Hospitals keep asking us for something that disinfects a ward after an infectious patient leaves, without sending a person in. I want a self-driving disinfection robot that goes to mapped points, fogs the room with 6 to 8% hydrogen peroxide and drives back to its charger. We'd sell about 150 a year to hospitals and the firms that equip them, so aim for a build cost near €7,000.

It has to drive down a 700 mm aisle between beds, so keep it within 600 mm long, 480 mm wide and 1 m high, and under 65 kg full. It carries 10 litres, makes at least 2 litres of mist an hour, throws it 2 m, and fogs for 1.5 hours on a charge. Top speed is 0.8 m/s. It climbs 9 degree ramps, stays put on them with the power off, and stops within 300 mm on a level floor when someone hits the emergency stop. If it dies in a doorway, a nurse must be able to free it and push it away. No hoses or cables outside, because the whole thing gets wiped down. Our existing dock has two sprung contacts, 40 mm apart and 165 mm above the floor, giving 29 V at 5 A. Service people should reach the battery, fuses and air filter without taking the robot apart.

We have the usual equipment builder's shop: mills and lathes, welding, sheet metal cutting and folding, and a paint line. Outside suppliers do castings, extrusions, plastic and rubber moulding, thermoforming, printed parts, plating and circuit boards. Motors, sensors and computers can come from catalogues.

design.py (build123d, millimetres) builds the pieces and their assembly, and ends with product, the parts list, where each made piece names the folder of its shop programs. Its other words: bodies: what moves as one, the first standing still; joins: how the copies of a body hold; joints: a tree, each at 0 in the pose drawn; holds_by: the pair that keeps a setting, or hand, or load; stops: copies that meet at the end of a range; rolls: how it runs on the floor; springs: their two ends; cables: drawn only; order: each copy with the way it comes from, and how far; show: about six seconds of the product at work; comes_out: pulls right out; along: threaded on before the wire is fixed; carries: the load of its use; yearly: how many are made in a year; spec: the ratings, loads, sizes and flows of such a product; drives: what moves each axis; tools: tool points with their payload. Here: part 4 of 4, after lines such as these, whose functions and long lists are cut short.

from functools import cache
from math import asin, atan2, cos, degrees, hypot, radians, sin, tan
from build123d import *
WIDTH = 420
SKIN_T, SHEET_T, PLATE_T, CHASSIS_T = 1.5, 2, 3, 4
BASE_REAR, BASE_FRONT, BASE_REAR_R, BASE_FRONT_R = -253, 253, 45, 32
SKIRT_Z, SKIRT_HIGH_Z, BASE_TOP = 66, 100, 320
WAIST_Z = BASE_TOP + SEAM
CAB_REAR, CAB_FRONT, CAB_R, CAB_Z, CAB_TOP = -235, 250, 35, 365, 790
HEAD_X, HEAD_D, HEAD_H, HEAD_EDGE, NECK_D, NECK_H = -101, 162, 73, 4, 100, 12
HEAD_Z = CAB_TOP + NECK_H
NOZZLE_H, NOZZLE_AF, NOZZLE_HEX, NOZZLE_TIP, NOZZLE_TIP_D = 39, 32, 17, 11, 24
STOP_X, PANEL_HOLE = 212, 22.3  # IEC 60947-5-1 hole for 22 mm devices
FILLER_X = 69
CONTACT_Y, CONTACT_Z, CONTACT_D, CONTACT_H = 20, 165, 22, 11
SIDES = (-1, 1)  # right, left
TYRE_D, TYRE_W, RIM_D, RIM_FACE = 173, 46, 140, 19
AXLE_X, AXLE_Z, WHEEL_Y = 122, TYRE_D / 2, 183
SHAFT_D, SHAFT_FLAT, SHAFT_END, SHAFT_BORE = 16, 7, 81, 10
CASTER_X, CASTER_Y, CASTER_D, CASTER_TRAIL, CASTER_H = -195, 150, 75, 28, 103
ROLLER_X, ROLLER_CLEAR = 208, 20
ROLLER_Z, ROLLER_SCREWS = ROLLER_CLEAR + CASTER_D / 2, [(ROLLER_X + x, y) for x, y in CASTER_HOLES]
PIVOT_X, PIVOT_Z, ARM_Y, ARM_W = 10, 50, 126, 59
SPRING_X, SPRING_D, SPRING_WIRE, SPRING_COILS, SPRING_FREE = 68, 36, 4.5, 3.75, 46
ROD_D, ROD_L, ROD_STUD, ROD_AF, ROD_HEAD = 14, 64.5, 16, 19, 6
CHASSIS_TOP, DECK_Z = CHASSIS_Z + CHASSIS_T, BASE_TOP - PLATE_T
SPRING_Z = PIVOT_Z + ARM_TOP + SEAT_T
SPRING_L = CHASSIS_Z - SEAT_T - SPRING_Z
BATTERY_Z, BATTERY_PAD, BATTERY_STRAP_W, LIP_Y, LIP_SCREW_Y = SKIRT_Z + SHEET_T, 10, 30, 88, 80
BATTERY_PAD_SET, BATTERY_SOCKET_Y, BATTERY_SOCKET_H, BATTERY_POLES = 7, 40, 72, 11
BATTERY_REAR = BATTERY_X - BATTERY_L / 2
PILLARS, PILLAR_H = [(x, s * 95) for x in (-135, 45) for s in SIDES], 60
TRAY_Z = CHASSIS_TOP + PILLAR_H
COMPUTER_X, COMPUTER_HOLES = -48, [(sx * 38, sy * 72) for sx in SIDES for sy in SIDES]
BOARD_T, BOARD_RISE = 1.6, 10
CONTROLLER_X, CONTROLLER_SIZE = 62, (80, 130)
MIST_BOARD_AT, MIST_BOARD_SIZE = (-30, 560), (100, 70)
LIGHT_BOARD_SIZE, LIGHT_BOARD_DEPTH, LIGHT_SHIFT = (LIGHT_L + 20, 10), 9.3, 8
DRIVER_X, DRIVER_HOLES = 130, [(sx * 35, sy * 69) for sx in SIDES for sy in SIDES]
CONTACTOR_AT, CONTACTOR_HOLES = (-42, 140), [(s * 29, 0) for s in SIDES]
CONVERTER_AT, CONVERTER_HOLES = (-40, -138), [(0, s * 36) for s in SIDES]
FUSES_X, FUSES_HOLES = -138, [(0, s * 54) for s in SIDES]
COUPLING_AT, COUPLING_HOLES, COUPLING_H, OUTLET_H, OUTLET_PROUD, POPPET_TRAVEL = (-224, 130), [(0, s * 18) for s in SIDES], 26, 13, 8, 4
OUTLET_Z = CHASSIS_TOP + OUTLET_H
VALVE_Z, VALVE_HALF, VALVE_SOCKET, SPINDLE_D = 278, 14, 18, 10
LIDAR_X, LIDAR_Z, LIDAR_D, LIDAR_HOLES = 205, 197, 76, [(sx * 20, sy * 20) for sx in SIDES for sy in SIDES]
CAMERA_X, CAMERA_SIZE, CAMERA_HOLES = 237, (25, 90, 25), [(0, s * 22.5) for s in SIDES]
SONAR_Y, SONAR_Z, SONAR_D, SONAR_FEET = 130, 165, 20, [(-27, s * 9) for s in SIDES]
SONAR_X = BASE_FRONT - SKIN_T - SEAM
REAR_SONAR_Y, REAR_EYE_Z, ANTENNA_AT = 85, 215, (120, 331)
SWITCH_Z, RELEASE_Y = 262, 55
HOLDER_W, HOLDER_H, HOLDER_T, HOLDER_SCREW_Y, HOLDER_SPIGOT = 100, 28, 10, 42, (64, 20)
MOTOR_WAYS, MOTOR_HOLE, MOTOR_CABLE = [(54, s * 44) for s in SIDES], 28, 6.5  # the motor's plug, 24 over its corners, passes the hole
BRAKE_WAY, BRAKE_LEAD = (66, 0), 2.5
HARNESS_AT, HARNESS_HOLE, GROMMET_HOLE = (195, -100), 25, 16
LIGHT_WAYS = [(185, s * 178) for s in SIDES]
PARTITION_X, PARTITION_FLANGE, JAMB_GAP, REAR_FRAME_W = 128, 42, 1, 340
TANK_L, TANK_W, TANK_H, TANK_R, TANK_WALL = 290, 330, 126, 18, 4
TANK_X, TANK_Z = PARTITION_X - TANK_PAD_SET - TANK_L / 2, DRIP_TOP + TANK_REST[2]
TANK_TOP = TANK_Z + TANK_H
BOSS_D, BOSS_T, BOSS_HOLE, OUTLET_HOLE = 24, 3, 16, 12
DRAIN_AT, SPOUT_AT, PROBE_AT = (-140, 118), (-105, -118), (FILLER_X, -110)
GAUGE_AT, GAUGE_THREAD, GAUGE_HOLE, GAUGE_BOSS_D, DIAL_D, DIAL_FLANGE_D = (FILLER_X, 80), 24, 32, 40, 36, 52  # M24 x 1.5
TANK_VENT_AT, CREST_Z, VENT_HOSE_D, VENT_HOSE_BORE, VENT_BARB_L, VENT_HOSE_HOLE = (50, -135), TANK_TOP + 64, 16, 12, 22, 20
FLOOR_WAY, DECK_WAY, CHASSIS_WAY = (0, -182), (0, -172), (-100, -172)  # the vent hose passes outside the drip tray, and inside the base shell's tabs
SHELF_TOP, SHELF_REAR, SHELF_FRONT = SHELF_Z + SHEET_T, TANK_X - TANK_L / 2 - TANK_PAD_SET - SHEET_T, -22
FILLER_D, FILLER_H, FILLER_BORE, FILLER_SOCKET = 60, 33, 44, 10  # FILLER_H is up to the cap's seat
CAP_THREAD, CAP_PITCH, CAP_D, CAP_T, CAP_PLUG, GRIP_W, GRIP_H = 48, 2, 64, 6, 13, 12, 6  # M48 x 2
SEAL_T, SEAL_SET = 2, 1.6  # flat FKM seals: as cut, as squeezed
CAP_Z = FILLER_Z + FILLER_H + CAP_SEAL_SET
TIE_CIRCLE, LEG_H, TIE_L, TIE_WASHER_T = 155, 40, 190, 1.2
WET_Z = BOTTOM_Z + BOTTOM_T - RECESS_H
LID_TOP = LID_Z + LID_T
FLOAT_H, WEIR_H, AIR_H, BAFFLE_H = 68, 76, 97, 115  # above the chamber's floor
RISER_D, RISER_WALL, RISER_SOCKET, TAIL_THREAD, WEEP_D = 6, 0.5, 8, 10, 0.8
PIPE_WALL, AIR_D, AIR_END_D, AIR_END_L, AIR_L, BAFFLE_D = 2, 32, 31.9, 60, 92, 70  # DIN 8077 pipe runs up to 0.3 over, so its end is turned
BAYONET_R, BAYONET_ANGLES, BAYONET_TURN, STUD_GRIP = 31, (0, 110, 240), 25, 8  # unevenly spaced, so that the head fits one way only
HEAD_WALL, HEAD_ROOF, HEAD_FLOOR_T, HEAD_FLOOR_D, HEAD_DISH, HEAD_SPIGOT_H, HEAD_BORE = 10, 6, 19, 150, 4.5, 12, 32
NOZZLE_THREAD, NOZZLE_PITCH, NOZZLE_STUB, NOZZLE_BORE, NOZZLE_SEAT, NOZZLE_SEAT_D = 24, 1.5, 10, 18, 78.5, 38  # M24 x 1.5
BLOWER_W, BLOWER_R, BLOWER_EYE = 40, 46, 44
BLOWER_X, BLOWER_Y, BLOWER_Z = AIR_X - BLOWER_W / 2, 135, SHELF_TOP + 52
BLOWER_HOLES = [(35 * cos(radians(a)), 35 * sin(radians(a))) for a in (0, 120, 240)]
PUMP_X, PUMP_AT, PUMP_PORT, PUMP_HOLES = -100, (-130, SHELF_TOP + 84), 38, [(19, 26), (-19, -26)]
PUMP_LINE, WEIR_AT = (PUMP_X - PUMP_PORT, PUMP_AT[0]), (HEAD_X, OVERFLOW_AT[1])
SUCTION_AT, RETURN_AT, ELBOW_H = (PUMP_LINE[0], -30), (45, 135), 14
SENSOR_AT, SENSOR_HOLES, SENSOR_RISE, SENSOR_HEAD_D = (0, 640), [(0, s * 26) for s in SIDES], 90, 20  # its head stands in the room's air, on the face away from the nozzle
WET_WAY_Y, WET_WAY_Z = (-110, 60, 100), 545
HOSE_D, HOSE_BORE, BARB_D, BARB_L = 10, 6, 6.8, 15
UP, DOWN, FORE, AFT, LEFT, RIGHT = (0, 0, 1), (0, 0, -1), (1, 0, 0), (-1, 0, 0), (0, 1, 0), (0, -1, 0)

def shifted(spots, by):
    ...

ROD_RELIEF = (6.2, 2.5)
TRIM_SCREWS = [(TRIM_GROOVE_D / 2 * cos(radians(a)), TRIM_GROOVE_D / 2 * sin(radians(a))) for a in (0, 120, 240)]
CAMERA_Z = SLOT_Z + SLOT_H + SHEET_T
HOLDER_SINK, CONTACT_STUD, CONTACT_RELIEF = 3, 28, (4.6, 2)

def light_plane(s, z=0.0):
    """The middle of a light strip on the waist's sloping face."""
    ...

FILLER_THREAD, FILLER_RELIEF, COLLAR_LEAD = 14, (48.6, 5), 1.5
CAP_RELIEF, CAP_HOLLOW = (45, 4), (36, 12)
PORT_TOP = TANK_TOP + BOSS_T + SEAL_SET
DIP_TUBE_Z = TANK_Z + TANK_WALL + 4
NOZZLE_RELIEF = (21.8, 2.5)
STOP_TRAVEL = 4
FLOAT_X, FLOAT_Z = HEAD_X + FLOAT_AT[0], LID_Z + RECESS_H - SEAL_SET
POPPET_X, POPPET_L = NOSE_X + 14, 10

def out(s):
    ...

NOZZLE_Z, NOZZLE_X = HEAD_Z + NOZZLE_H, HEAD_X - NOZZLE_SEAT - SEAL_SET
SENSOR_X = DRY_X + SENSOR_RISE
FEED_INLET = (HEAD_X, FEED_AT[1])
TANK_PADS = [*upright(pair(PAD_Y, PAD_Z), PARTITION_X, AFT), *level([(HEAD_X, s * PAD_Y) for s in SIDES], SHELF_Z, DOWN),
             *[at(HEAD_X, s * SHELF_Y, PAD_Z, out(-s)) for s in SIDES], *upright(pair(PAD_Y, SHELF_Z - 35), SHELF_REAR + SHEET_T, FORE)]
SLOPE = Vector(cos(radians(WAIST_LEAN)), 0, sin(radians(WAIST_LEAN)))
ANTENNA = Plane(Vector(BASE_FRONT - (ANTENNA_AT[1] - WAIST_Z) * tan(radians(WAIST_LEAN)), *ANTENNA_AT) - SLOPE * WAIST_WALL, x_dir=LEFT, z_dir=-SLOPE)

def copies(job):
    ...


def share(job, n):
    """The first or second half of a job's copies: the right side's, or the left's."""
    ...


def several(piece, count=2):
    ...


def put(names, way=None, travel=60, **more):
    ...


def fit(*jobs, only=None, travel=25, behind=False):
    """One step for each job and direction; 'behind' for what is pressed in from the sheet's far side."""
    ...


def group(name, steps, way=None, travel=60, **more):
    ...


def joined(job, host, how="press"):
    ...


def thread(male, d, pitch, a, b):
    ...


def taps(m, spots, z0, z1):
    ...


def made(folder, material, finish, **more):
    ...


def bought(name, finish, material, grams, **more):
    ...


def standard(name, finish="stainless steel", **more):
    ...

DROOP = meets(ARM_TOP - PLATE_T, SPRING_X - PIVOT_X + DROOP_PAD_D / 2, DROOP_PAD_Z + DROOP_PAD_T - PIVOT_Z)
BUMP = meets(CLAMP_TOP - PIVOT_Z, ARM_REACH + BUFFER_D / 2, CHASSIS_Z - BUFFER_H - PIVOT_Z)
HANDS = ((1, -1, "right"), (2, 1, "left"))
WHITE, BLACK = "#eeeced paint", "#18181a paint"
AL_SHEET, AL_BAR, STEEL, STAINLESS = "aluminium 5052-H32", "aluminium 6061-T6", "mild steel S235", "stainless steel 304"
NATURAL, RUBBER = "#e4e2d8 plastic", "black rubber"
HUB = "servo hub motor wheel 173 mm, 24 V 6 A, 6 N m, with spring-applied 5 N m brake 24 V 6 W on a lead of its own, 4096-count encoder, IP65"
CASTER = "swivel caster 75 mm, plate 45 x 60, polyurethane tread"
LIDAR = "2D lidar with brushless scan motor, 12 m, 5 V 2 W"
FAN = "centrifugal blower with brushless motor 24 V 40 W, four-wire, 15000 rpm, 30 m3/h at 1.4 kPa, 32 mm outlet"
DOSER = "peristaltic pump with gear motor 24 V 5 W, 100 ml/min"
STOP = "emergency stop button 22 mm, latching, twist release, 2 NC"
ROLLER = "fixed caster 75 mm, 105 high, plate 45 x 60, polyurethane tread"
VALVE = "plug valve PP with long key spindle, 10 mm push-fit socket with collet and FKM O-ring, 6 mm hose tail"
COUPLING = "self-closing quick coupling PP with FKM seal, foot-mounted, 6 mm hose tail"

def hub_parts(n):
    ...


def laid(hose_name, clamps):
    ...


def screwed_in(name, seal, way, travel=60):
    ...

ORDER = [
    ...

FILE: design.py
    put(several("Wheel liner"), UP, 200), *fit("liner screws", travel=70),
    *[step for n, _, hand in HANDS for step in group(f"{hand} sonar", [put(f"Sonar bracket-{n}"), put(f"Ultrasonic sensor-{n}", FORE)], UP, 200)], *fit("sonar screws", travel=70),
    put("Battery tray-1", UP, 260), *fit("lip screws"), put(several("Tray pillar", 4), UP),
    put(["Drain coupling-1", "Coupling poppet-1"], UP, 200), put(["Servo driver-1", "Contactor-1", "Converter-1"], UP, 200), *fit("unit screws", travel=80),
    *group("electronics", [put("Electronics tray-1"), *fit("tray nuts"), *fit("controller standoffs", behind=True), put(["Computer-1", "Fuse block-1"], UP), *fit("computer screws", travel=60),
                           put("Controller board-1", UP), *fit("controller screws")], UP, 150), *fit("tray screws"),
    *group("lidar", [put("Lidar bracket-1"), *fit("slot standoffs", behind=True, travel=80), put(["Lidar base-1", "Lidar head-1"], UP), *fit("lidar screws", travel=80)], UP, 200), *fit("lidar feet screws", travel=120),
    *group("slot floor", [put("Slot floor-1"), *fit("roof nuts")], UP, 120), *fit("slot screws"),
    *group("slot roof", [put("Slot roof-1"), put("Depth camera-1", UP), put("Camera seal-1", FORE), *fit("camera screws", travel=50)], UP, 120), *fit("roof screws", travel=70),
    put("Battery-1", AFT, 260), *group("battery strap", [put("Battery strap-1"), put("Battery pad-1", DOWN)], UP, 200), *fit("battery screws", travel=60),
    *group("deck", [put("Deck-1"), *fit("deck nuts", "shell nuts"), *fit("waist standoffs", behind=True, travel=40), *fit("deck grommets", "deck harness grommet", "deck vent grommet")], UP), *fit("post screws above", "stay head screws"),
    *group("waist", [put("Waist-1"), put("Antenna-1", tuple(-SLOPE), 70),
                     *[step for n, s, hand in HANDS for step in group(f"{hand} light", [put(f"Diffuser-{n}"), put(f"Light board-{n}", FORE, 300)], tuple(-light_plane(s).z_dir), 70)]], UP), *fit("waist screws"),
    put(several("Spacer", 4), UP),

    *group("cabinet frame", [
        put("Cabinet floor-1"), *fit("floor nuts", "door foot nuts", "floor harness grommet", "floor vent grommet"), put(several("Bearer"), DOWN),
        *group("partition", [put("Partition-1"), *fit("partition nuts"), *fit("mist board standoffs", behind=True), *fit("partition grommets"), *[put(f"Jamb seal-{n}", out(s)) for n, s, _ in HANDS]], UP),
        *group("rear frame", [put("Rear frame-1"), *fit("rear frame nuts")], UP), *fit("frame screws", travel=440),
        put("Plinth-1", DOWN), *fit("plinth screws")], UP), *fit("cabinet bolts", travel=480),
    *group("drip tray", [put("Drip tray-1"), put("Spout-1", DOWN), put(several("Tank rest", 3), UP)], path=[[0, 0, 85], [0, 420, 0]]), *fit("drip screws", "tray grommet"), put(several("Tank pad"), AFT),
    *group("tank", [put("Tank-1"), put("Tank outlet-1", DOWN), put([*several("Tank boss", 3), "Gauge boss-1", "Tank vent-1"], UP), put("Filler pipe-1", UP), put("Filler neck-1", UP), put("Collar seal-1", UP),
                    put("Tail seal-4", UP), *group("suction tail", [put("Elbow tail-2"), put("Dip tube-1", DOWN)], UP, 150), *screwed_in("Elbow tail-3", 5, UP), *screwed_in("Level probe-1", 6, UP, 150),
                    put("Port seal-3", UP), put("Level gauge-1", UP, 150), put("Gauge seal-1", UP)], UP, 500),
    put(["Drain valve-1", "Drain spindle-1"], path=[[0, 0, -25], [-160, 0, 0]]),
    *group("shelf", [put("Shelf-1"), *fit("leg nuts", "shelf nuts"), *[put(name, tuple(place.z_axis.direction)) for name, place in list(zip(several("Tank pad", 8), TANK_PADS))[2:]]], UP, 450),
    *fit("shelf screws", travel=450), put(several("Chamber leg", 4), UP), *fit("leg washers"),
    *group("pump", [put("Pump bracket-1"), *fit("pump nuts"), put(["Pump-1", "Pump rotor-1"], AFT, 80), *fit("pump screws", travel=60)], UP, 300),
    *group("blower", [put("Blower bracket-1"), put(["Blower-1", "Impeller-1"], FORE), put("Air filter-1", AFT), *fit("blower screws", travel=50)], UP, 300), *fit("bracket screws", travel=300),
    *laid("Suction hose-1", "suction clamps"),
    *group("chamber bottom", [put("Chamber bottom-1"), put("Chamber tube-1", UP), put("Port seal-1", UP, 200), put("Mist plate-1", UP, 220), put("Mist plate nut-1", DOWN),
                              put("Tail seal-1", DOWN), *group("overflow tail", [put("Elbow tail-1"), put("Standpipe-1", UP)], DOWN, 110)], UP, 300),
    put(several("Tie rod", 4), UP, 240),
    *group("chamber lid", [put("Chamber lid-1"), put("Air pipe-1", UP, 120), put("Air pipe-2", LEFT), put("Baffle-1", DOWN), *screwed_in("Float switch-1", 3, DOWN), *screwed_in("Hose tail-1", 2, UP),
                           put("Chamber seal-1", DOWN, 140), put("Duct O-ring-1", UP)], UP, 320), *fit("tie washers", "tie nuts"), put("Duct-1", UP),
    put("Mist board-1", FORE, 130), *fit("mist board screws", travel=50), put(several("Sensor pillar"), FORE), put("Peroxide sensor-1", FORE), *fit("sensor screws", travel=50),
    *laid("Overflow hose-1", "overflow clamps"), *laid("Vent hose-1", "vent clamp"),
    *laid("Air hose-1", "air clamps"), *laid("Feed hose-1", "feed clamps"), *laid("Drain hose-1", "drain clamps"), *laid("Spill hose-1", "spill clamp"),
    *group("hood", [
        put("Skin-1"), put("Rim-1", UP), put("Cover gasket-1", UP), *group("top cover", [put("Top cover-1"), *fit("cover studs", behind=True)], UP), *fit("rim nuts"),
        *group("neck", [put("Neck-1"), put("Duct O-ring-2", DOWN), put("Duct O-ring-3", UP), *fit("bayonet studs")], UP), *fit("neck screws"),
        put(["Stop switch-1", "Stop button-1"], UP), *fit("stop nut", travel=60)], UP, 480), *fit("cover screws", "hood screws"),
    *group("head", [put("Head-1"), put("Head floor-1", DOWN), put("Port seal-2", AFT), put("Nozzle-1", AFT)], UP, 40, turn={"at": [HEAD_X, 0, HEAD_Z], "axis": list(UP), "angle": BAYONET_TURN}),
    *group("cap", [put("Filler cap-1"), put("Cap seal-1", DOWN)], UP),
    *group("hatch", [put("Hatch-1"), *fit("hatch nuts"), put("Pull-1", AFT), *fit("pull screws")], AFT), *fit("hatch screws"),
    *group("door", [put("Door-1"), put(several("Shell tab", 10)[8:], AFT, 130), *[put(f"Vent mat-{n}", out(-s)) for n, s, _ in HANDS], *fit("sensor grommet")], FORE, 130), *fit("door screws"),
    *group("base shell", [put("Base shell-1"), *[step for k, name in enumerate(several("Shell tab", 4)) for step in group(f"tab {k + 1}", [put(name), put(copies("tab nuts")[k], FORE, 30)], AFT)],
                          put(several("Shell tab", 8)[4:], AFT, 480)], FORE, 480), *fit("front screws"), *fit("tab screws", travel=80),
    *group("rear cover", [put("Rear cover-1"), *fit("coupling grommet", "spindle grommet"), put("Contact holder-1", AFT), *fit("holder screws"), put(several("Charging contact"), AFT), *fit("contact washers", "contact nuts", "lug nuts"),
                          put(["Main switch-1", "Brake release switch-1", "Docking camera-1", *several("Ultrasonic sensor", 4)[2:]], AFT), *fit("switch nuts", travel=60)], AFT, 80), *fit("rear screws"),
]

# Plugs on the boards, from each board's middle
CONTROLLER_PLUGS = {"supply": (-20, -58), "stop": (-3, -58), "mist": (18, -58), "coil": (-22, 58), "dock": (-2, 56), "charge": (18, 56), "drive": (34, -32),
                    "right sonar": (34, -10), "left sonar": (34, 10), "battery": (34, 30), "release": (34, 46), "right light": (-34, -31), "left light": (-34, 31), "computer": (-34, 15),
                    "right rear sonar": (-34, -46), "left rear sonar": (-34, 46), "right brake": (26, 16), "left brake": (26, 25)}
MIST_PLUGS = {"power": (-28, -27), "link": (-4, -29), "plate": (24, -27), "pump": (-44, 16), "sensor": (-44, 1), "level": (-44, -15), "blower": (8, 29), "float": (26, 29)}


def run(d, finish, *corners, first="frame"):
    """A cable along straight legs, with bends of a little over three diameters' radius."""
    points = [Vector(*c) for c in corners]
    ways = [(b - a).normalized() for a, b in zip(points, points[1:])]
    through = [(first, points[0], ways[0])]
    for corner, a, b in zip(points[1:], ways, ways[1:]):
        back = 3.3 * d * tan(radians(a.get_angle(b)) / 2)
        through += [("frame", corner - a * back, a), ("frame", corner + b * back, b)]
    through.append(("frame", points[-1], ways[-1]))
    return {"d": d, "finish": finish, "through": [[body, [round(v, 1) for v in p], [round(v, 3) for v in w]] for body, p, w in through]}


def twin(d, *corners):
    """A red and a black lead, side by side."""
    points, leads = [Vector(*c) for c in corners], []
    for s, finish in zip(SIDES, (RED, RUBBER)):
        by = Vector(1, 1, 1) * (s * 0.6 * d)
        way = [p + by for p in points]
        for end, before in ((0, 1), (-1, -2)):
            leg = (points[end] - points[before]).normalized()
            way[end] -= leg * by.dot(leg)
        leads.append(run(d, finish, *way))
    return leads


def controller(plug, z, beside=0):
    """From a plug of the controller straight up to z."""
    x, y = CONTROLLER_PLUGS[plug]
    return [(CONTROLLER_X + x + beside, y, high) for high in (TRAY_Z + BOARD_RISE + BOARD_T, z)]


def mist_board(plug, x):
    """From a plug of the mist board straight forward to x."""
    y, z = shifted([MIST_PLUGS[plug]], MIST_BOARD_AT)[0]
    return [(far, y, z) for far in (PARTITION_X + BOARD_RISE + BOARD_T, x)]


def mist_supply(s):
    """One of the two leads from the mist board down through the harness grommets."""
    x, y = HARNESS_X - 4 + 1.8 * s, HARNESS_Y - 3 + 2 * s
    start, corner = (Vector(p) + Vector(0, 2 * s, 1.8 * s) for p in mist_board("power", x))
    return [start, corner, (x, y, corner.Z), (x, y, 296)]


def brake_lead(s, hand):
    """From a hub's hollow shaft, above the motor's cable, through the chassis and round the electronics tray to the controller."""
    (x, y), z = BRAKE_WAY, AXLE_Z + (SHAFT_BORE - BRAKE_LEAD) / 2 - 0.3
    plug, over = controller(f"{hand} brake", 226)
    y += 2 * s
    return [(AXLE_X, s * (WHEEL_Y - SHAFT_END), z), (AXLE_X, y, z), (x, y, z), (x, y, 178), (114, over[1], 178), (114, *over[1:]), over, plug]


def fuse(y, z):
    """From the fuse block's plug row straight up to z."""
    return [(FUSES_X + 15, y, high) for high in (TRAY_Z + SHEET_T + 30, z)]


RED, GREY, ORANGE, BLUE = "#b02020 rubber", "#77777c rubber", "#d9761e rubber", "#2850a0 rubber"
SWITCH_BACK, DRIVER_PLUG, STUD_Z, SOCKET_X, SOCKET_Z = BASE_REAR + 34, DRIVER_X - 8, CHASSIS_TOP + 51, COMPUTER_X + 54, TRAY_Z + 30
BATTERY_PLUG, BATTERY_PLUG_Z, CONTACT_END = BATTERY_REAR - 5, BATTERY_Z + BATTERY_SOCKET_H, BASE_REAR - HOLDER_T + CONTACT_STUD
LIGHT_END = light_plane(1, WAIST_Z).from_local_coords((LIGHT_SHIFT + LIGHT_BOARD_SIZE[0] / 2, 0, BOARD_T / 2 - LIGHT_BOARD_DEPTH))
HARNESS_X, HARNESS_Y = HARNESS_AT
MOTOR_CABLE_Z = AXLE_Z - (SHAFT_BORE - MOTOR_CABLE) / 2 + 0.3
SENSOR_PLUG_X, SENSOR_PLUG_Y = SENSOR_X + 12, MIST_BOARD_AT[0] + MIST_PLUGS["sensor"][0]
PUMP_WAY_Y, CHAMBER_WAY_Y, BLOWER_WAY_Y = WET_WAY_Y

# Rails
#   24 V battery, 20 Ah, with its protection board on a common port -> 30 A main fuse -> main switch -> the fuse block's other ways
#   24 V switched, 25 A fuse -> contactor -> servo driver (8 A rated, 28 A for seconds), and a 10 A fuse -> mist board (7 A; fuses of 7, 3 and 1 A for plate, blower and pump)
#   24 V logic, 3 A fuse -> controller -> 0.5 A self-resetting fuse -> CAN cable -> the mist board's processor, sensors and buzzer, which so stay on with the stop pressed
#   24 V logic, 5 A fuse -> converter -> 12 V 5 A -> computer -> 5 V USB for lidar and cameras
#   5 V 1 A and 3.3 V from regulators on each board; the light strips have a 5 V 3 A regulator of their own on the controller, and a 1.5 A self-resetting fuse each
#   24 V brake release, 0.5 A: battery side of the main switch -> the charging lead and its fuse -> 1 A self-resetting fuse on the controller -> key switch -> diode -> both brakes
#   charging, 29 V 5 A: contacts -> Schottky diodes on the controller -> 7.5 A fuse in the fuse block's sixth way -> battery side of the main switch. It needs no supply of its own,
#   so a flat or switched-off robot charges, and the diodes keep the bare contacts dead
#   heavy leads are single, of 4 mm2, and return to the fuse block's negative bus; sheathed cables carry their own return
# Loads and inputs
#   hub motors, with encoder and thermistor: servo driver, one sheathed cable each through the hollow shaft. The driver caps travel at 0.8 m/s,
#   and braking at 2 m/s2 and 6 N m a wheel (0.26 g); full, the robot tips at 0.4 g
#   brakes: a lead each to the controller, where diodes join the driver's brake output and the key's. Their springs close them when neither is on; they hold
#   5 N m each, and 9 degrees ask 4.3 at 65 kg. The key on the rear cover stays turned, and needs no driver, processor, contactor or main switch,
#   but to draw on the battery it needs the main fuse and the charging fuse; its second contact
#   lies in series with the stop button's first. The robot parks and sleeps at 15% charge, which leaves 5 hours of release; a charger on the contacts feeds it too
#   servo driver, mist board, battery gauge: CAN from the controller; computer: serial line to the controller; Wi-Fi antenna behind the plastic waist
#   stop button: one contact is wired to the driver's quick-stop input and to the contactor's coil, which a capacitor holds for 0.9 s, longer than a stop
#   from the motors' top speed (0.72 s); the other contact tells the controller
#   four ultrasonic sensors, light boards, contactor coil: controller; lidar, depth camera, docking camera: computer
#   mist plate, blower, pump, warning buzzer: switched by the mist board; float switch, level probe, peroxide sensor: its inputs
#   the tank's level: the float gauge beside the filler shows it with no current; the probe tells the computer, and the light strips repeat it
# On each board, plugs with unlike pin-outs differ in series or pin count. The heavy two-pole plugs are alike, with plus on pin 1, and their leads are labelled
# The cables' plugs and ties are not drawn
CABLES = [
    *[run(4, finish, (BATTERY_PLUG, y, BATTERY_PLUG_Z), (BATTERY_PLUG, y, 275), *fuse(y, 275)[::-1]) for y, finish in ((-BATTERY_SOCKET_Y - BATTERY_POLES / 2, RUBBER), (-BATTERY_SOCKET_Y + BATTERY_POLES / 2, RED))],
    *[run(4.5, RED, *fuse(s * 4, SWITCH_Z), (SWITCH_BACK, s * 4, SWITCH_Z)) for s in SIDES],
    run(4.5, RED, *fuse(42, 243), (-76, 134, 243), (-76, 134, STUD_Z), (-57.5, 134, STUD_Z)),
    run(4.5, RED, (-26.5, 134, STUD_Z), (30, 134, STUD_Z), (90, 112, 200), (DRIVER_PLUG, 60, 200), (DRIVER_PLUG, 6, 200), (DRIVER_PLUG, 6, CHASSIS_TOP + 40)),
    run(4.5, RUBBER, *fuse(-12, 268), (DRIVER_PLUG - 6, 0, 268), (DRIVER_PLUG - 6, 0, CHASSIS_TOP + 40)),
    run(3, RED, (-31, 134, STUD_Z + 3), (-31, 134, 256), *fuse(34, 256)[::-1]),
    *[run(3, finish, *mist_supply(s), *fuse(23 + 3 * s, 296)[::-1]) for s, finish in zip(SIDES, (RUBBER, RED))],
    *[run(MOTOR_CABLE, RUBBER, (AXLE_X, s * (WHEEL_Y - SHAFT_END), MOTOR_CABLE_Z), (AXLE_X, y, MOTOR_CABLE_Z), (x, y, MOTOR_CABLE_Z), (x, y, 164.5), (DRIVER_X - 19, y, 164.5), first=f"{hand} arm")
      for (_, s, hand), (x, y) in zip(HANDS, MOTOR_WAYS)],
    *[run(BRAKE_LEAD, BLUE, *brake_lead(s, hand), first=f"{hand} arm") for _, s, hand in HANDS],
    run(4.5, GREY, *controller("drive", 222), (DRIVER_PLUG, -8, 222), (DRIVER_PLUG, -8, CHASSIS_TOP + 40)),
    run(3.5, ORANGE, *fuse(-28, 243), (CONVERTER_AT[0], CONVERTER_AT[1] + 22, 243), (CONVERTER_AT[0], CONVERTER_AT[1] + 22, CHASSIS_TOP + 30)),
    run(3.5, ORANGE, (CONVERTER_AT[0], CONVERTER_AT[1] - 22, CHASSIS_TOP + 30), (CONVERTER_AT[0], CONVERTER_AT[1] - 22, 246), (20, -45, 246), (20, -45, SOCKET_Z), (SOCKET_X, -45, SOCKET_Z)),
    run(4, ORANGE, *controller("supply", 254), *fuse(-20, 254)[::-1]),
    run(3, BLUE, *controller("coil", 228), (40, 152, 228), (CONTACTOR_AT[0], 152, 228), (CONTACTOR_AT[0], 152, CHASSIS_TOP + 52)),
    run(3, GREY, *controller("computer", SOCKET_Z), (SOCKET_X, 15, SOCKET_Z)),
    run(4, GREY, (LIDAR_X - 44, 0, LIDAR_Z + 4), (146, 0, LIDAR_Z + 4), (146, 76, LIDAR_Z + 4), (126, 76, LIDAR_Z + 4), (110, 76, SOCKET_Z), (20, 76, SOCKET_Z), (20, 45, SOCKET_Z), (SOCKET_X, 45, SOCKET_Z)),
    run(3.5, GREY, (CAMERA_X - CAMERA_SIZE[0] / 2, -15, CAMERA_Z + 12), (20, -15, CAMERA_Z + 12), (20, -15, SOCKET_Z), (SOCKET_X, -15, SOCKET_Z)),
    run(3, GREY, (BASE_REAR + 24, 0, REAR_EYE_Z), (-185, 0, REAR_EYE_Z), (-185, 78, SOCKET_Z), (COMPUTER_X - 20, 78, SOCKET_Z), (COMPUTER_X - 20, 67, SOCKET_Z)),
    run(2, RUBBER, (COMPUTER_X + 20, 67, SOCKET_Z), (COMPUTER_X + 20, 78, SOCKET_Z), (COMPUTER_X + 20, 78, 270), (100, 176, 270), (187.5, 176, 270), (187.5, 176, 331),
        *[ANTENNA.from_local_coords((31, 0, z)) for z in (14, 4)]),
    *[run(3, GREY, *controller(f"{hand} sonar", 236), (126, s * SONAR_Y, 236), (126, s * SONAR_Y, SONAR_Z), (SONAR_X - 20, s * SONAR_Y, SONAR_Z)) for _, s, hand in HANDS],
    *[run(3, GREY, *controller(f"{hand} rear sonar", 213), (28, s * REAR_SONAR_Y, 213), (-200, s * REAR_SONAR_Y, REAR_EYE_Z), (BASE_REAR + 20, s * REAR_SONAR_Y, REAR_EYE_Z)) for _, s, hand in HANDS],
    *[run(2.5, BLUE, *controller(f"{hand} light", 280), (28, s * 105, 280), (150, s * 105, 280), (x, y, 280), (x, y, LIGHT_END.Z), (x - 16, s * LIGHT_END.Y, LIGHT_END.Z), (LIGHT_END.X, s * LIGHT_END.Y, LIGHT_END.Z))
      for (_, s, hand), (x, y) in zip(HANDS, LIGHT_WAYS)],
    *[run(3, finish, *controller("dock", z, 2 * s), (-130, -s * CONTACT_Y, z), (CONTACT_END + 12, -s * CONTACT_Y, z), (CONTACT_END + 12, -s * CONTACT_Y, CONTACT_Z), (CONTACT_END, -s * CONTACT_Y, CONTACT_Z))
      for s, z, finish in zip(SIDES, (302, 307), (RED, RUBBER))],
    run(4, RED, *controller("charge", 248), (50, 38, 248), (-60, 38, 248), *fuse(12, 248)[::-1]),
    run(3, GREY, *controller("battery", 287), (BATTERY_PLUG, BATTERY_SOCKET_Y, 287), (BATTERY_PLUG, BATTERY_SOCKET_Y, BATTERY_PLUG_Z)),
    run(4, BLUE, *controller("release", SWITCH_Z), (20, 46, SWITCH_Z), (-150, RELEASE_Y, SWITCH_Z), (SWITCH_BACK, RELEASE_Y, SWITCH_Z)),
    run(4, "#d8b81e rubber", *controller("stop", 270), (HARNESS_X + 4, HARNESS_Y - 3, 270), (HARNESS_X + 4, HARNESS_Y - 3, 680), (STOP_X, 0, 700), (STOP_X, 0, CAB_TOP - 44)),
    run(4, GREY, *controller("mist", 277), (HARNESS_X, HARNESS_Y + 5, 277), (HARNESS_X, HARNESS_Y + 5, 495), *mist_board("link", HARNESS_X)[::-1]),
    run(5, RUBBER, *mist_board("plate", 175), (175, CHAMBER_WAY_Y - 2, WET_WAY_Z), (20, CHAMBER_WAY_Y - 2, WET_WAY_Z), (-70, 0, SHELF_TOP + 8), (HEAD_X, 0, SHELF_TOP + 8), (HEAD_X, 0, WET_Z + SEAL_SET - 28)),
    *twin(1.4, *mist_board("float", 160), (160, CHAMBER_WAY_Y + 2.5, 589), (160, CHAMBER_WAY_Y + 2.5, WET_WAY_Z), (40, CHAMBER_WAY_Y + 2.5, WET_WAY_Z), (40, CHAMBER_WAY_Y + 2.5, LID_TOP + 10),
        (40, 25, LID_TOP + 10), (FLOAT_X, 25, LID_TOP + 10), (FLOAT_X, 0, LID_TOP + 10), (FLOAT_X, 0, FLOAT_Z + 22)),
    run(4, BLUE, *mist_board("blower", 170), (170, BLOWER_WAY_Y, WET_WAY_Z), (60, BLOWER_WAY_Y, WET_WAY_Z), (20, BLOWER_Y, BLOWER_Z), (BLOWER_X + BLOWER_W + 12, BLOWER_Y, BLOWER_Z)),
    run(3, RED, *mist_board("pump", 178), (178, PUMP_WAY_Y - 2, WET_WAY_Z), (105, PUMP_WAY_Y - 2, WET_WAY_Z), (20, *PUMP_AT), (PUMP_X + 55, *PUMP_AT)),
    run(3, GREY, *mist_board("sensor", SENSOR_PLUG_X), (SENSOR_PLUG_X, SENSOR_PLUG_Y, SENSOR_AT[1]), (SENSOR_PLUG_X, SENSOR_AT[0] - 15, SENSOR_AT[1])),
    run(3, GREY, *mist_board("level", 152), (152, PUMP_WAY_Y + 2, WET_WAY_Z), (105, PUMP_WAY_Y + 2, WET_WAY_Z), (*PROBE_AT, WET_WAY_Z), (*PROBE_AT, PORT_TOP + 20)),
]

product = {
    "name": "Ward disinfection robot",
    "yearly": 150,
    "pieces": {
        "Chassis": made("chassis", STEEL, BLACK),
        "Caster bracket": made("caster_bracket", STEEL, BLACK),
        "Pivot block": made("pivot_block", AL_BAR, "black anodised aluminium"),
        "Arm": made("arm", STEEL, BLACK),
        "Pivot pin": made("pivot_pin", "stainless steel 303", "stainless steel"),
        "Shaft clamp": made("shaft_clamp", AL_BAR, "black anodised aluminium"),
        "Clamp plate": made("clamp_plate", STEEL, "zinc steel"),
        "Spring": made("spring", "spring steel", "blackened steel"),
        "Lower seat": made("lower_seat", "acetal (POM)", "black plastic"),
        "Upper seat": made("upper_seat", "acetal (POM)", "black plastic"),
        "Spring rod": made("spring_rod", "free-cutting steel 11SMnPb30", "zinc steel", threads=[thread(True, 8, 1.25, (0, 0, ROD_RELIEF[1]), (0, 0, ROD_STUD))]),
        "Droop pad": made("droop_pad", "rubber NR", RUBBER),
        "Wheel trim": made("wheel_trim", AL_BAR, "aluminium"),
        "Post": made("post", AL_BAR, "aluminium"),
        "Wheel liner": made("wheel_liner", AL_SHEET, BLACK),
        "Sonar bracket": made("sonar_bracket", AL_SHEET, "aluminium"),
        "Camera seal": made("camera_seal", "foam", "black foam"),
        "Spacer": made("spacer", AL_BAR, "aluminium"),
        "Deck": made("deck", AL_SHEET, "aluminium"),
        "Battery tray": made("battery_tray", STEEL, "#66646a paint"),
        "Battery strap": made("battery_strap", STEEL, "#66646a paint"),
        "Battery pad": made("battery_pad", "foam", "black foam"),
        "Electronics tray": made("electronics_tray", AL_SHEET, "aluminium"),
        "Controller board": made("controller_board", "FR4", "green"),
        "Mist board": made("mist_board", "FR4", "green"),
        "Light board": made("light_board", "FR4", "white"),
        "Lidar bracket": made("lidar_bracket", AL_SHEET, "aluminium"),
        "Slot floor": made("slot_floor", AL_SHEET, BLACK),
        "Slot roof": made("slot_roof", AL_SHEET, BLACK),
        "Base shell": made("base_shell", AL_SHEET, WHITE),
        "Shell tab": made("shell_tab", AL_SHEET, WHITE),
        "Shell stay": made("shell_stay", AL_SHEET, "aluminium"),
        "Rear cover": made("rear_cover", AL_SHEET, WHITE),
        "Contact holder": made("contact_holder", "acetal (POM)", "white plastic"),
        "Charging contact": made("charging_contact", "brass C360", "nickel", threads=[thread(True, 6, 1, (0, 0, -CONTACT_RELIEF[1]), (0, 0, -CONTACT_STUD))]),
        "Waist": made("waist", "ABS", "#2b282e plastic"),
        "Diffuser": made("diffuser", "PC", "#ecdcff plastic"),
        "Bearer": made("bearer", AL_BAR, "aluminium"),
        "Plinth": made("plinth", STEEL, WHITE),
        "Cabinet floor": made("cabinet_floor", AL_SHEET, "aluminium"),
        "Partition": made("partition", AL_SHEET, "aluminium"),
        "Rear frame": made("rear_frame", AL_SHEET, "aluminium"),
        "Skin": made("skin", AL_SHEET, WHITE),
        "Rim": made("rim", AL_SHEET, WHITE),
        "Cover gasket": made("cover_gasket", "foam", "black foam"),
        "Top cover": made("top_cover", AL_SHEET, WHITE),
        "Door": made("door", AL_SHEET, WHITE),
        "Jamb seal": made("jamb_seal", "foam", "black foam"),
        "Vent mat": made("vent_mat", "foam", "black foam"),
        "Hatch": made("hatch", AL_SHEET, WHITE),
        "Drip tray": made("drip_tray", STAINLESS, "stainless steel"),
        "Spout": made("spout", STAINLESS, "stainless steel"),
        "Tank rest": made("tank_rest", "rubber EPDM", RUBBER),
        "Tank": made("tank", "HDPE", NATURAL),
        "Tank pad": made("tank_pad", "foam", "black foam"),
        "Shelf": made("shelf", AL_SHEET, "aluminium"),
        "Dip tube": made("dip_tube", STAINLESS, "stainless steel"),
        "Standpipe": made("standpipe", STAINLESS, "stainless steel"),
        "Filler pipe": made("filler_pipe", "HDPE", NATURAL),
        "Collar seal": made("collar_seal", "foam", "white foam"),  # closed-cell polyethylene
        "Gauge seal": made("gauge_seal", "foam", "white foam"),  # closed-cell polyethylene
        "Filler neck": made("filler_neck", "HDPE", NATURAL, threads=[thread(False, CAP_THREAD, CAP_PITCH, (0, 0, FILLER_H), (0, 0, FILLER_H - FILLER_THREAD))]),
        "Filler cap": made("filler_cap", "HDPE", "white plastic", threads=[thread(True, CAP_THREAD, CAP_PITCH, (0, 0, -CAP_RELIEF[1]), (0, 0, -CAP_PLUG))]),
        "Cap seal": made("cap_seal", "foam", "white foam"),  # closed-cell polyethylene
        "Tail seal": made("tail_seal", "rubber FKM", RUBBER),
        "Port seal": made("port_seal", "rubber FKM", RUBBER),
        "Chamber seal": made("chamber_seal", "silicone", "#dfe3e0 rubber"),
        "Chamber bottom": made("chamber_bottom", "PP", NATURAL),
        "Chamber tube": made("chamber_tube", "PP", NATURAL),
        "Chamber lid": made("chamber_lid", "PP", NATURAL),
        "Air pipe": made("air_pipe", "PP", NATURAL),
        "Baffle": made("baffle", "PP", NATURAL),
        "Duct": made("duct", "PP", NATURAL),
        "Blower bracket": made("blower_bracket", AL_SHEET, "aluminium"),
        "Pump bracket": made("pump_bracket", AL_SHEET, "aluminium"),
        "Neck": made("neck", STAINLESS, "polished stainless steel"),
        "Head floor": made("head_floor", "PP", "#eeeced plastic"),
        "Head": made("head", "PP", "#eeeced plastic", threads=[thread(False, NOZZLE_THREAD, NOZZLE_PITCH, (-NOZZLE_SEAT, 0, NOZZLE_H), (HEAD_WALL - HEAD_D / 2, 0, NOZZLE_H))]),
        "Nozzle": made("nozzle", AL_BAR, "#b5a45a anodised aluminium", threads=[thread(True, NOZZLE_THREAD, NOZZLE_PITCH, (0, 0, -NOZZLE_RELIEF[1]), (0, 0, -NOZZLE_STUB))]),

        "Hub stator": bought(HUB, "steel", "steel", 900),
        "Hub winding": bought(HUB, "copper", "copper", 520),
        "Hub brake": bought(HUB, "zinc steel", "steel", 200),
        "Hub magnets": bought(HUB, "nickel", "steel", 190),
        "Hub rim": bought(HUB, BLACK, "steel", 1380, threads=taps(3, TRIM_SCREWS, RIM_FACE, RIM_FACE - 8)),
        "Hub cover": bought(HUB, BLACK, "aluminium", 180),
        "Hub bearing": bought(HUB, "steel", "steel", 40),
        "Tyre": bought(HUB, RUBBER, "rubber", 500),
        "Caster plate": bought(CASTER, "zinc steel", "steel", 190),
        "Caster fork": bought(CASTER, "#4a4a50 paint", "steel", 190),
        "Caster wheel": bought(CASTER, RUBBER, "polyurethane", 120),
        "Roller fork": bought(ROLLER, "#4a4a50 paint", "steel", 200),
        "Nose roller": bought(ROLLER, RUBBER, "polyurethane", 120),
        "Battery": bought("lithium iron phosphate battery 24 V 20 Ah, with BMS protection, thermistor and CAN gauge", "#27467c plastic", "plastic", 5300),
        "Computer": bought("fanless Linux computer with Wi-Fi, 12 V 15 W", "black anodised aluminium", "aluminium", 650),
        "Servo driver": bought("two-channel servo driver 24 V, 2 x 15 A, 30 A peak, with brake outputs, quick-stop input and CAN", "black anodised aluminium", "aluminium", 430),
        "Contactor": bought("DC contactor 24 V coil, 50 A", "black plastic", "plastic", 170),
        "Converter": bought("DC converter 24 V to 12 V 5 A", "aluminium", "aluminium", 140),
        "Fuse block": bought("blade fuse block, 6 separate ways with negative bus, 32 V", "black plastic", "plastic", 120),
        "Lidar base": bought(LIDAR, "black plastic", "plastic", 110, threads=taps(3, LIDAR_HOLES, 0, 6)),
        "Lidar head": bought(LIDAR, "black plastic", "plastic", 80),
        "Depth camera": bought("depth camera, USB, 5 V 2 W", "#3a3a3e paint", "aluminium", 72, threads=taps(3, CAMERA_HOLES, 0, 6)),
        "Ultrasonic sensor": bought("ultrasonic range sensor 5 V, push-in rubber sleeve 20 mm", "#d8d8d8 plastic", "rubber", 12),
        "Main switch": bought("latching push switch 22 mm, 24 V 30 A", "black plastic", "plastic", 22, threads=[thread(True, 22, 1, (0, 0, 0), (0, 0, -16))]),
        "Brake release switch": bought("key switch 22 mm, two maintained positions, key trapped when turned, 1 NO and 1 NC, 24 V 2 A", "black plastic", "plastic", 25, threads=[thread(True, 22, 1, (0, 0, 0), (0, 0, -16))]),
        "Docking camera": bought("wide-angle camera in 22 mm panel housing, USB, 5 V 1 W", "black plastic", "plastic", 20, threads=[thread(True, 22, 1, (0, 0, 0), (0, 0, -16))]),
        "Antenna": bought("self-adhesive Wi-Fi antenna 70 x 10, 2.4 and 5 GHz", "black plastic", "plastic", 2),
        "Stop switch": bought(STOP, "#eaa24a plastic", "plastic", 30, threads=[thread(True, 22, 1, (0, 0, 0), (0, 0, -16))]),
        "Stop button": bought(STOP, "#9c1624 plastic", "plastic", 10),
        "Panel nut": bought("panel nut M22 x 1", "nickel", "brass", 6, threads=[thread(False, 22, 1, (0, 0, 0), (0, 0, 5))]),
        "Pull": bought("flush pull 144 x 56", "stainless steel", "stainless steel", 140),
        "Peroxide sensor": bought("peroxide, temperature and humidity sensor module 5 V, PTFE membrane head 20 mm", "#50555c plastic", "plastic", 35),
        "Blower": bought(FAN, "black plastic", "PBT", 230, threads=taps(4, BLOWER_HOLES, 0, -6)),
        "Impeller": bought(FAN, "black plastic", "PBT", 40),
        "Air filter": bought("intake filter cartridge 58 mm", "#9a9da0 plastic", "PP", 35),
        "Pump": bought(DOSER, "#2f66b0 plastic", "PP", 210),
        "Pump rotor": bought(DOSER, "white plastic", "acetal", 12),
        "Mist plate": bought("ultrasonic mist plate, six discs 1.7 MHz with driver and dry-run cut-out, 24 V 120 W, 2.4 l/h", "stainless steel", "stainless steel 316", 620, threads=[thread(True, 20, 1.5, (0, 0, -2), (0, 0, -28))]),
        "Float switch": bought("float switch PP, M10 x 1", "white plastic", "PP", 18, threads=[thread(True, 10, 1, (0, 0, 0), (0, 0, 22))]),
        "Level probe": bought("capacitive level probe 5 V, 0 to 3 V output, PP sheath 116 mm, M10 x 1", "white plastic", "PP", 14, threads=[thread(True, 10, 1, (0, 0, 0), (0, 0, -TAIL_THREAD))]),
        "Tank outlet": bought("spin-weld tank outlet HDPE, long stem with 10 mm tube end", "white plastic", "HDPE", 7),
        "Tank vent": bought("spin-weld spigot HDPE, 12 mm hose tail", "white plastic", "HDPE", 3),
        "Gauge boss": bought("spin-weld boss HDPE, M24 x 1.5", "white plastic", "HDPE", 5, threads=[thread(False, GAUGE_THREAD, 1.5, (0, 0, BOSS_T), (0, 0, -7))]),
        "Level gauge": bought("mechanical spiral float gauge PP, for 120 mm of depth, sealed 36 mm dial on a riser, M24 x 1.5", "white plastic", "PP", 70,
                              threads=[thread(True, GAUGE_THREAD, 1.5, (0, 0, 0), (0, 0, -TAIL_THREAD))]),
        "Tank boss": bought("spin-weld boss HDPE, M10 x 1", "white plastic", "HDPE", 2, threads=[thread(False, 10, 1, (0, 0, BOSS_T), (0, 0, -7))]),
        "Hose tail": bought("hose tail PP, M10 x 1 to 6 mm", "white plastic", "PP", 2, threads=[thread(True, 10, 1, (0, 0, 0), (0, 0, -10))]),
        "Elbow tail": bought("swivel elbow hose tail PP, M10 x 1 to 6 mm", "white plastic", "PP", 4, threads=[thread(True, 10, 1, (0, 0, 0), (0, 0, -TAIL_THREAD))]),
        "Drain valve": bought(VALVE, "#9a9da0 plastic", "PP", 16),
        "Drain spindle": bought(VALVE, "#9a9da0 plastic", "PP", 9),
        "Drain coupling": bought(COUPLING, "#9a9da0 plastic", "PP", 18),
        "Coupling poppet": bought(COUPLING, "white plastic", "PP", 0.2),
        "Vent hose": bought("wire-reinforced silicone hose 12 x 16", "#dfe3e0 rubber", "silicone", 70, tube=VENT_HOSE_D),
        "Air hose": bought("wire-reinforced silicone hose 32 x 37", "#2f66b0 rubber", "silicone", 70, tube=AIR_D + 5),
        "Suction hose": bought("silicone hose 6 x 10", "#dfe3e0 rubber", "silicone", 8, tube=HOSE_D),
        "Feed hose": bought("silicone hose 6 x 10", "#dfe3e0 rubber", "silicone", 16, tube=HOSE_D),
        "Overflow hose": bought("silicone hose 6 x 10", "#dfe3e0 rubber", "silicone", 12, tube=HOSE_D),
        "Drain hose": bought("silicone hose 6 x 10", "#dfe3e0 rubber", "silicone", 10, tube=HOSE_D),
        "Spill hose": bought("silicone hose 6 x 10", "#dfe3e0 rubber", "silicone", 14, tube=HOSE_D),
        "Hose clamp": bought("ear clamp 10 mm", "stainless steel", "stainless steel", 0.8, flexible=True),
        "Vent hose clamp": bought("ear clamp 16 mm", "stainless steel", "stainless steel", 1.3, flexible=True),
        "Air hose clamp": bought("ear clamp 37 mm", "stainless steel", "stainless steel", 3.2, flexible=True),
        "Grommet": bought("grommet 16 x 10 x 3", RUBBER, "rubber FKM", 2),
        "Thin grommet": bought("grommet 16 x 10 x 2", RUBBER, "rubber FKM", 2),
        "Thick grommet": bought("grommet 16 x 10 x 4", RUBBER, "rubber FKM", 2),
        "Harness grommet": bought("grommet 25 x 19 x 3", RUBBER, "rubber EPDM", 3),
        "Motor grommet": bought("split grommet 28 x 6.5 x 4", RUBBER, "rubber EPDM", 6),
        "Vent grommet": bought("grommet 20 x 16 x 3", RUBBER, "rubber EPDM", 1.5),
        "Thick vent grommet": bought("grommet 20 x 16 x 4", RUBBER, "rubber EPDM", 1.5),
        "Coupling grommet": bought("grommet 20 x 16 x 1.5", RUBBER, "rubber EPDM", 1.2),
        "Spindle grommet": bought("grommet 16 x 10 x 1.5", RUBBER, "rubber EPDM", 1),
        "Sensor grommet": bought("grommet 25 x 19 x 1.5", "#dfe3e0 rubber", "rubber EPDM", 2),
        "Buffer": bought("rubber buffer 20 x 10, M6 x 18 stud", RUBBER, "rubber NR", 9, threads=[thread(True, 6, 1, (0, 0, 0), (0, 0, 18))]),
        "Bush": bought("flanged plain bush 10 x 12 x 12, PTFE-lined bronze", "bronze", "bronze", 5),
        "Droop washer": bought("large washer ISO 7093 M14", "zinc steel", "steel", 32),
        "Tray pillar": bought("hexagon standoff M5 x 60, male and female", "zinc steel", "steel", 25, threads=[thread(True, 5, 0.8, (0, 0, 0), (0, 0, -8)), *taps(5, [(0, 0)], PILLAR_H, PILLAR_H - 13)]),
        "Sensor pillar": bought("hexagon standoff M4 x 90, male and female", "aluminium", "aluminium", 10, threads=[thread(True, 4, 0.7, (0, 0, 0), (0, 0, -6)), *taps(4, [(0, 0)], SENSOR_RISE, SENSOR_RISE - 10)]),

        "Chamber leg": bought("hexagon standoff M5 x 40, male and female", "stainless steel", "stainless steel", 17, threads=[thread(True, 5, 0.8, (0, 0, 0), (0, 0, -8)), *taps(5, [(0, 0)], LEG_H, LEG_H - 13)]),
        "Bayonet stud": bought("socket shoulder screw 5 x 8, M4", "stainless steel", "stainless steel 316", 3.6, threads=[thread(True, 4, 0.7, (0, 0, 0), (0, 0, -6))]),
        "Duct O-ring": standard("ORING 40x2", RUBBER, material="rubber FKM"),
        "Tie rod": standard(f"ROD M5x{TIE_L}"),
        "Mist plate nut": standard("ISO4035 M20x1.5"),
        "E-clip": standard("DIN6799 8"),
        "Dowel 5x12": standard("ISO2338 5x12"),
        "Diamond pin": bought("diamond locating pin, hardened and ground, shank 5 m6 x 9, head 4.95 x 3 with 1.5 lands", "stainless steel", "stainless steel", 1.7),
        "Stud M4x16": standard("STUD M4x16", WHITE),
        "Large washer M5": bought("large washer ISO 7093 M5", "stainless steel", "stainless steel", 1.5),
        "Nut M6": standard("ISO4032 M6"),
        "Washer M6": standard("ISO7089 M6"),
        "Door screw M4x8": standard("ISO7380 M4x8 A2", "blackened steel", material="stainless steel"),
        "Cover screw M4x12": standard("ISO7380 M4x12 A2", WHITE, material="stainless steel"),
        "Trim screw M3x8": standard("ISO7380 M3x8"),
        **{f"Clinch nut M{m}": standard(f"CLINCH M{m}") for m in (4, 5, 6)},
        **{f"Standoff {size}": standard(f"STANDOFF {size}") for size in ("M3x10", "M4x14", "M4x26")},
        **{f"Lock nut M{m}": standard(f"ISO10511 M{m}") for m in (4, 5, 6, 8)},
        **{f"Screw {size}": standard(f"ISO4762 {size}") for size in ("M8x20", "M6x60", "M6x25", "M6x16", "M5x16", "M5x10", "M4x8")},
        **{f"Button screw {size}": standard(f"ISO7380 {size}") for size in ("M6x12", "M4x10", "M4x8", "M3x6")},
    },
    "bodies": {
        "frame": ["Chassis-1"],
        # the pivot pins float between their clips, and are counted with the arms
        **{f"{hand} arm": [f"Arm-{n}", f"Pivot pin-{n}", f"Shaft clamp-{n}", f"Clamp plate-{n}", f"Lower seat-{n}", f"Hub stator-{n}", f"Hub winding-{n}", f"Hub brake-{n}", *share("clips", n), *share("clamp screws", n)]
           for n, _, hand in HANDS},
        **{f"{hand} wheel": [*hub_parts(n), f"Wheel trim-{n}", *share("trim screws", n)] for n, _, hand in HANDS},
        **{f"{hand} fork": [f"Caster fork-{n}"] for n, _, hand in HANDS},
        **{f"{hand} caster": [f"Caster wheel-{n}"] for n, _, hand in HANDS},
        "lidar": ["Lidar head-1"], "impeller": ["Impeller-1"], "pump rotor": ["Pump rotor-1"], "stop button": ["Stop button-1"], "drain spindle": ["Drain spindle-1"],
        "poppet": ["Coupling poppet-1"], "nose roller": ["Nose roller-1"], "cap": ["Filler cap-1", "Cap seal-1"],
    },
    "joins": [
        *[[f"Caster bracket-{n}", "Chassis-1", "weld"] for n in (1, 2)],  # MAG fillets
        *[[name, "Base shell-1" if k < 8 else "Door-1", "weld"] for k, name in enumerate(several("Shell tab", 10))],  # spot welds
        ["Rim-1", "Skin-1", "weld"], ["Spout-1", "Drip tray-1", "weld"],  # TIG
        ["Filler pipe-1", "Tank-1", "weld"], ["Filler neck-1", "Filler pipe-1", "weld"], ["Chamber tube-1", "Chamber bottom-1", "weld"], ["Head floor-1", "Head-1", "weld"],  # hot-gas welds
        *[[name, "Air pipe-1", "weld"] for name in ("Chamber lid-1", "Air pipe-2", "Baffle-1")],
        *[[name, "Tank-1", "weld"] for name in ("Tank outlet-1", "Tank vent-1", "Gauge boss-1", *several("Tank boss", 3))],  # spin welds
        *[[name, f"{host}-{n}", "press"] for job, host in (("caster nuts", "Caster bracket"), ("stay nuts", "Shell stay"), ("bushes", "Pivot block"), ("dowels", "Pivot block"), ("diamond pins", "Pivot block")) for n in (1, 2) for name in share(job, n)],
        *[[f"Droop pad-{n}", f"Spring rod-{n}", "press"] for n in (1, 2)],
        # nuts, studs and standoffs in sheet are self-clinching: the sheet flows into their groove
        *[[name, tab, "press"] for name, tab in zip(copies("tab nuts"), several("Shell tab", 4))], *joined("chassis nuts", "Chassis-1"), *joined("roller nuts", "Chassis-1"),
        *joined("deck nuts", "Deck-1"), *joined("shell nuts", "Deck-1"), *joined("waist standoffs", "Deck-1"),
        *joined("floor nuts", "Cabinet floor-1"), *joined("door foot nuts", "Cabinet floor-1"),
        *joined("partition nuts", "Partition-1"), *joined("mist board standoffs", "Partition-1"), *joined("rear frame nuts", "Rear frame-1"), *joined("hatch nuts", "Hatch-1"),
        *joined("leg nuts", "Shelf-1"), *joined("shelf nuts", "Shelf-1"), *joined("pump nuts", "Pump bracket-1"),
        *joined("tray nuts", "Electronics tray-1"), *joined("controller standoffs", "Electronics tray-1"),
        *joined("roof nuts", "Slot floor-1"), *joined("slot standoffs", "Lidar bracket-1"), *joined("cover studs", "Top cover-1"),
        *[[name, host, "press"] for name, host in zip(several("Ultrasonic sensor", 4), (*several("Sonar bracket"), "Rear cover-1", "Rear cover-1"))],
        *[[f"Diffuser-{n}", "Waist-1", "glue"] for n in (1, 2)], *[[f"Light board-{n}", f"Diffuser-{n}", "glue"] for n in (1, 2)], ["Antenna-1", "Waist-1", "glue"],
        ["Duct-1", "Duct O-ring-1", "press"],  # only the O-rings' squeeze grips the duct, which keeps 1.4 mm of end play
        ["Dip tube-1", "Elbow tail-2", "press"], ["Standpipe-1", "Elbow tail-1", "press"],
        ["Drain valve-1", "Tank outlet-1", "press"],  # the socket's collet and O-ring are not drawn
        # pads, mats and foam seals are self-adhesive
        ["Battery pad-1", "Battery strap-1", "glue"], ["Camera seal-1", "Depth camera-1", "glue"], *[[name, "Drip tray-1", "glue"] for name in several("Tank rest", 3)],
        *[[name, "Partition-1" if k < 2 else "Shelf-1", "glue"] for k, name in enumerate(several("Tank pad", 8))],
        *[[name, "Partition-1", "glue"] for name in several("Jamb seal")], *[[name, "Door-1", "glue"] for name in several("Vent mat")],
        *[join for name in ("Air", "Suction", "Feed", "Overflow", "Drain") for join in joined(f"{name.lower()} clamps", f"{name} hose-1", "crimp")],
        *joined("spill clamp", "Spill hose-1", "crimp"), ["Spill hose-1", "Spout-1", "press"], *joined("vent clamp", "Vent hose-1", "crimp"), ["Vent hose-1", "Tank vent-1", "press"],
        *[[hose_name, tail, "press"] for hose_name, tails in (("Air hose-1", ("Blower-1", "Air pipe-2")), ("Suction hose-1", ("Elbow tail-2", "Pump-1")), ("Feed hose-1", ("Pump-1", "Hose tail-1")),
                                                              ("Overflow hose-1", ("Elbow tail-1", "Elbow tail-3")), ("Drain hose-1", ("Drain valve-1", "Drain coupling-1"))) for tail in tails],
    ],
    "joints": [
        *[{"name": f"{hand} suspension", "type": "hinge", "on": "frame", "moves": f"{hand} arm", "at": [PIVOT_X, s * ARM_Y, PIVOT_Z], "axis": LEFT, "range": [BUMP, DROOP]} for _, s, hand in HANDS],
        *[{"name": f"{hand} wheel", "type": "hinge", "on": f"{hand} arm", "moves": f"{hand} wheel", "at": [AXLE_X, s * WHEEL_Y, AXLE_Z], "axis": LEFT} for _, s, hand in HANDS],
        *[{"name": f"{hand} swivel", "type": "hinge", "on": "frame", "moves": f"{hand} fork", "at": [CASTER_X, s * CASTER_Y, 88], "axis": UP} for _, s, hand in HANDS],
        *[{"name": f"{hand} caster", "type": "hinge", "on": f"{hand} fork", "moves": f"{hand} caster", "at": [CASTER_X - CASTER_TRAIL, s * CASTER_Y, CASTER_D / 2], "axis": LEFT} for _, s, hand in HANDS],
        {"name": "nose roller", "type": "hinge", "on": "frame", "moves": "nose roller", "at": [ROLLER_X, 0, ROLLER_Z], "axis": LEFT},
        {"name": "lidar scan", "type": "hinge", "on": "frame", "moves": "lidar", "at": [LIDAR_X, 0, LIDAR_Z + 25], "axis": UP},
        {"name": "blower", "type": "hinge", "on": "frame", "moves": "impeller", "at": [BLOWER_X + BLOWER_W, BLOWER_Y, BLOWER_Z], "axis": AFT},
        {"name": "pump", "type": "hinge", "on": "frame", "moves": "pump rotor", "at": [PUMP_X - 22, *PUMP_AT], "axis": AFT},
        {"name": "stop", "type": "slide", "on": "frame", "moves": "stop button", "at": [STOP_X, 0, CAB_TOP], "axis": DOWN, "range": [0, STOP_TRAVEL], "holds_by": ["Stop button-1", "Stop switch-1"]},
        {"name": "drain", "type": "hinge", "on": "frame", "moves": "drain spindle", "at": [*DRAIN_AT, VALVE_Z], "axis": AFT, "range": [0, 90], "holds_by": ["Drain spindle-1", "Drain valve-1"]},
        {"name": "coupling", "type": "slide", "on": "frame", "moves": "poppet", "at": [COUPLING_AT[0] + POPPET_X, COUPLING_AT[1], OUTLET_Z], "axis": FORE, "range": [0, POPPET_TRAVEL],
         "holds_by": ["Coupling poppet-1", "Drain coupling-1"]},
        {"name": "filler", "type": "screw", "on": "frame", "moves": "cap", "at": [FILLER_X, 0, CAP_Z], "axis": UP, "pitch": CAP_PITCH, "range": [0, 360 * CAP_PLUG / CAP_PITCH], "comes_out": True},
    ],
    "stops": [
        *[{"joint": f"{hand} suspension", "at": DROOP, "between": [f"Arm-{n}", f"Droop pad-{n}"]} for n, _, hand in HANDS],
        *[{"joint": f"{hand} suspension", "at": BUMP, "between": [f"Shaft clamp-{n}", f"Buffer-{n}"]} for n, _, hand in HANDS],
        {"joint": "stop", "at": STOP_TRAVEL, "between": ["Stop button-1", "Stop switch-1"]},
        *[{"joint": "coupling", "at": end, "between": ["Coupling poppet-1", "Drain coupling-1"]} for end in (0, POPPET_TRAVEL)],
    ],
    "springs": [{"copy": f"Spring-{n}", "from": ["frame", [SPRING_X, s * ARM_Y, SPRING_Z + SPRING_L]], "to": [f"{hand} arm", [SPRING_X, s * ARM_Y, SPRING_Z]]} for n, s, hand in HANDS],
    "drives": [
        *[{"joint": f"{hand} wheel", "by": [f"Hub stator-{n}", f"Hub magnets-{n}"], "rated": 6, "peak": 18, "speed": 960, "brake": True} for n, _, hand in HANDS],
        {"joint": "lidar scan", "by": ["Lidar base-1", "Lidar head-1"], "rated": 0.01, "peak": 0.02, "speed": 3600},
        {"joint": "blower", "by": ["Blower-1", "Impeller-1"], "rated": 0.02, "peak": 0.04, "speed": 90000},
        {"joint": "pump", "by": ["Pump-1", "Pump rotor-1"], "rated": 0.2, "peak": 0.4, "speed": 600},
    ],
    "rolls": {"along": FORE, "wheels": [*[[f"{hand} wheel", f"Tyre-{n}"] for n, _, hand in HANDS], *[[f"{hand} caster", f"Caster wheel-{n}"] for n, _, hand in HANDS]]},
    "tools": [{"on": "Tank-1", "at": [TANK_X, 0, TANK_Z + TANK_H / 2], "payload_kg": 10}],
    "carries": [{"on": ["Tank-1"], "newtons": 100}],
    "cables": CABLES,
    "order": ORDER,
    "show": [
        {"light": True, "move": {"lidar scan": 360}, "seconds": 0.6},
        {"move": {"roll": 600, "lidar scan": 1440}, "seconds": 1.8},
        {"move": {"lidar scan": 2520, "blower": 3600, "pump": 720}, "seconds": 1.6, "steady": True},
        {"move": {"right swivel": 180, "left swivel": -180, "lidar scan": 2880}, "seconds": 0.7},
        {"move": {"roll": 0, "lidar scan": 3960}, "seconds": 1.6},
    ],
    "spec": {
        "size": [527, WIDTH, HEAD_Z + HEAD_H],
        "grams": 44300,
        "volts": 24, "watts": 235, "run_hours": 1.7,  # fogging, to the 15% charge at which it parks
        "flows": [
            {"of": "air", "bar": 0.015, "in": [BLOWER_X - 8, BLOWER_Y, BLOWER_Z], "out": [NOZZLE_X - NOZZLE_HEX, 0, NOZZLE_Z], "bore": 16},
            # the liquid is water with 6 to 8% hydrogen peroxide
            {"of": "water", "bar": 0.5, "in": [*SUCTION_AT, DIP_TUBE_Z + 4], "out": [*FEED_INLET, LID_TOP - 4], "bore": 3},
            {"of": "water", "bar": 0.015, "in": [*WEIR_AT, WET_Z + WEIR_H - 4], "out": [*RETURN_AT, TANK_TOP - 2], "bore": 3},
            {"of": "water", "bar": 0.04, "in": [*TANK_VENT_AT, TANK_TOP - 2], "out": [*CHASSIS_WAY, SKIRT_Z + 14], "bore": 9},
            {"of": "water", "bar": 0.05, "in": [*DRAIN_AT, TANK_Z], "out": [BASE_REAR - 4, COUPLING_AT[1], OUTLET_Z], "open": {"drain": 90, "coupling": POPPET_TRAVEL},
             "shut": {"drain": 0, "coupling": POPPET_TRAVEL}, "bore": 3},
        ],
    },
}
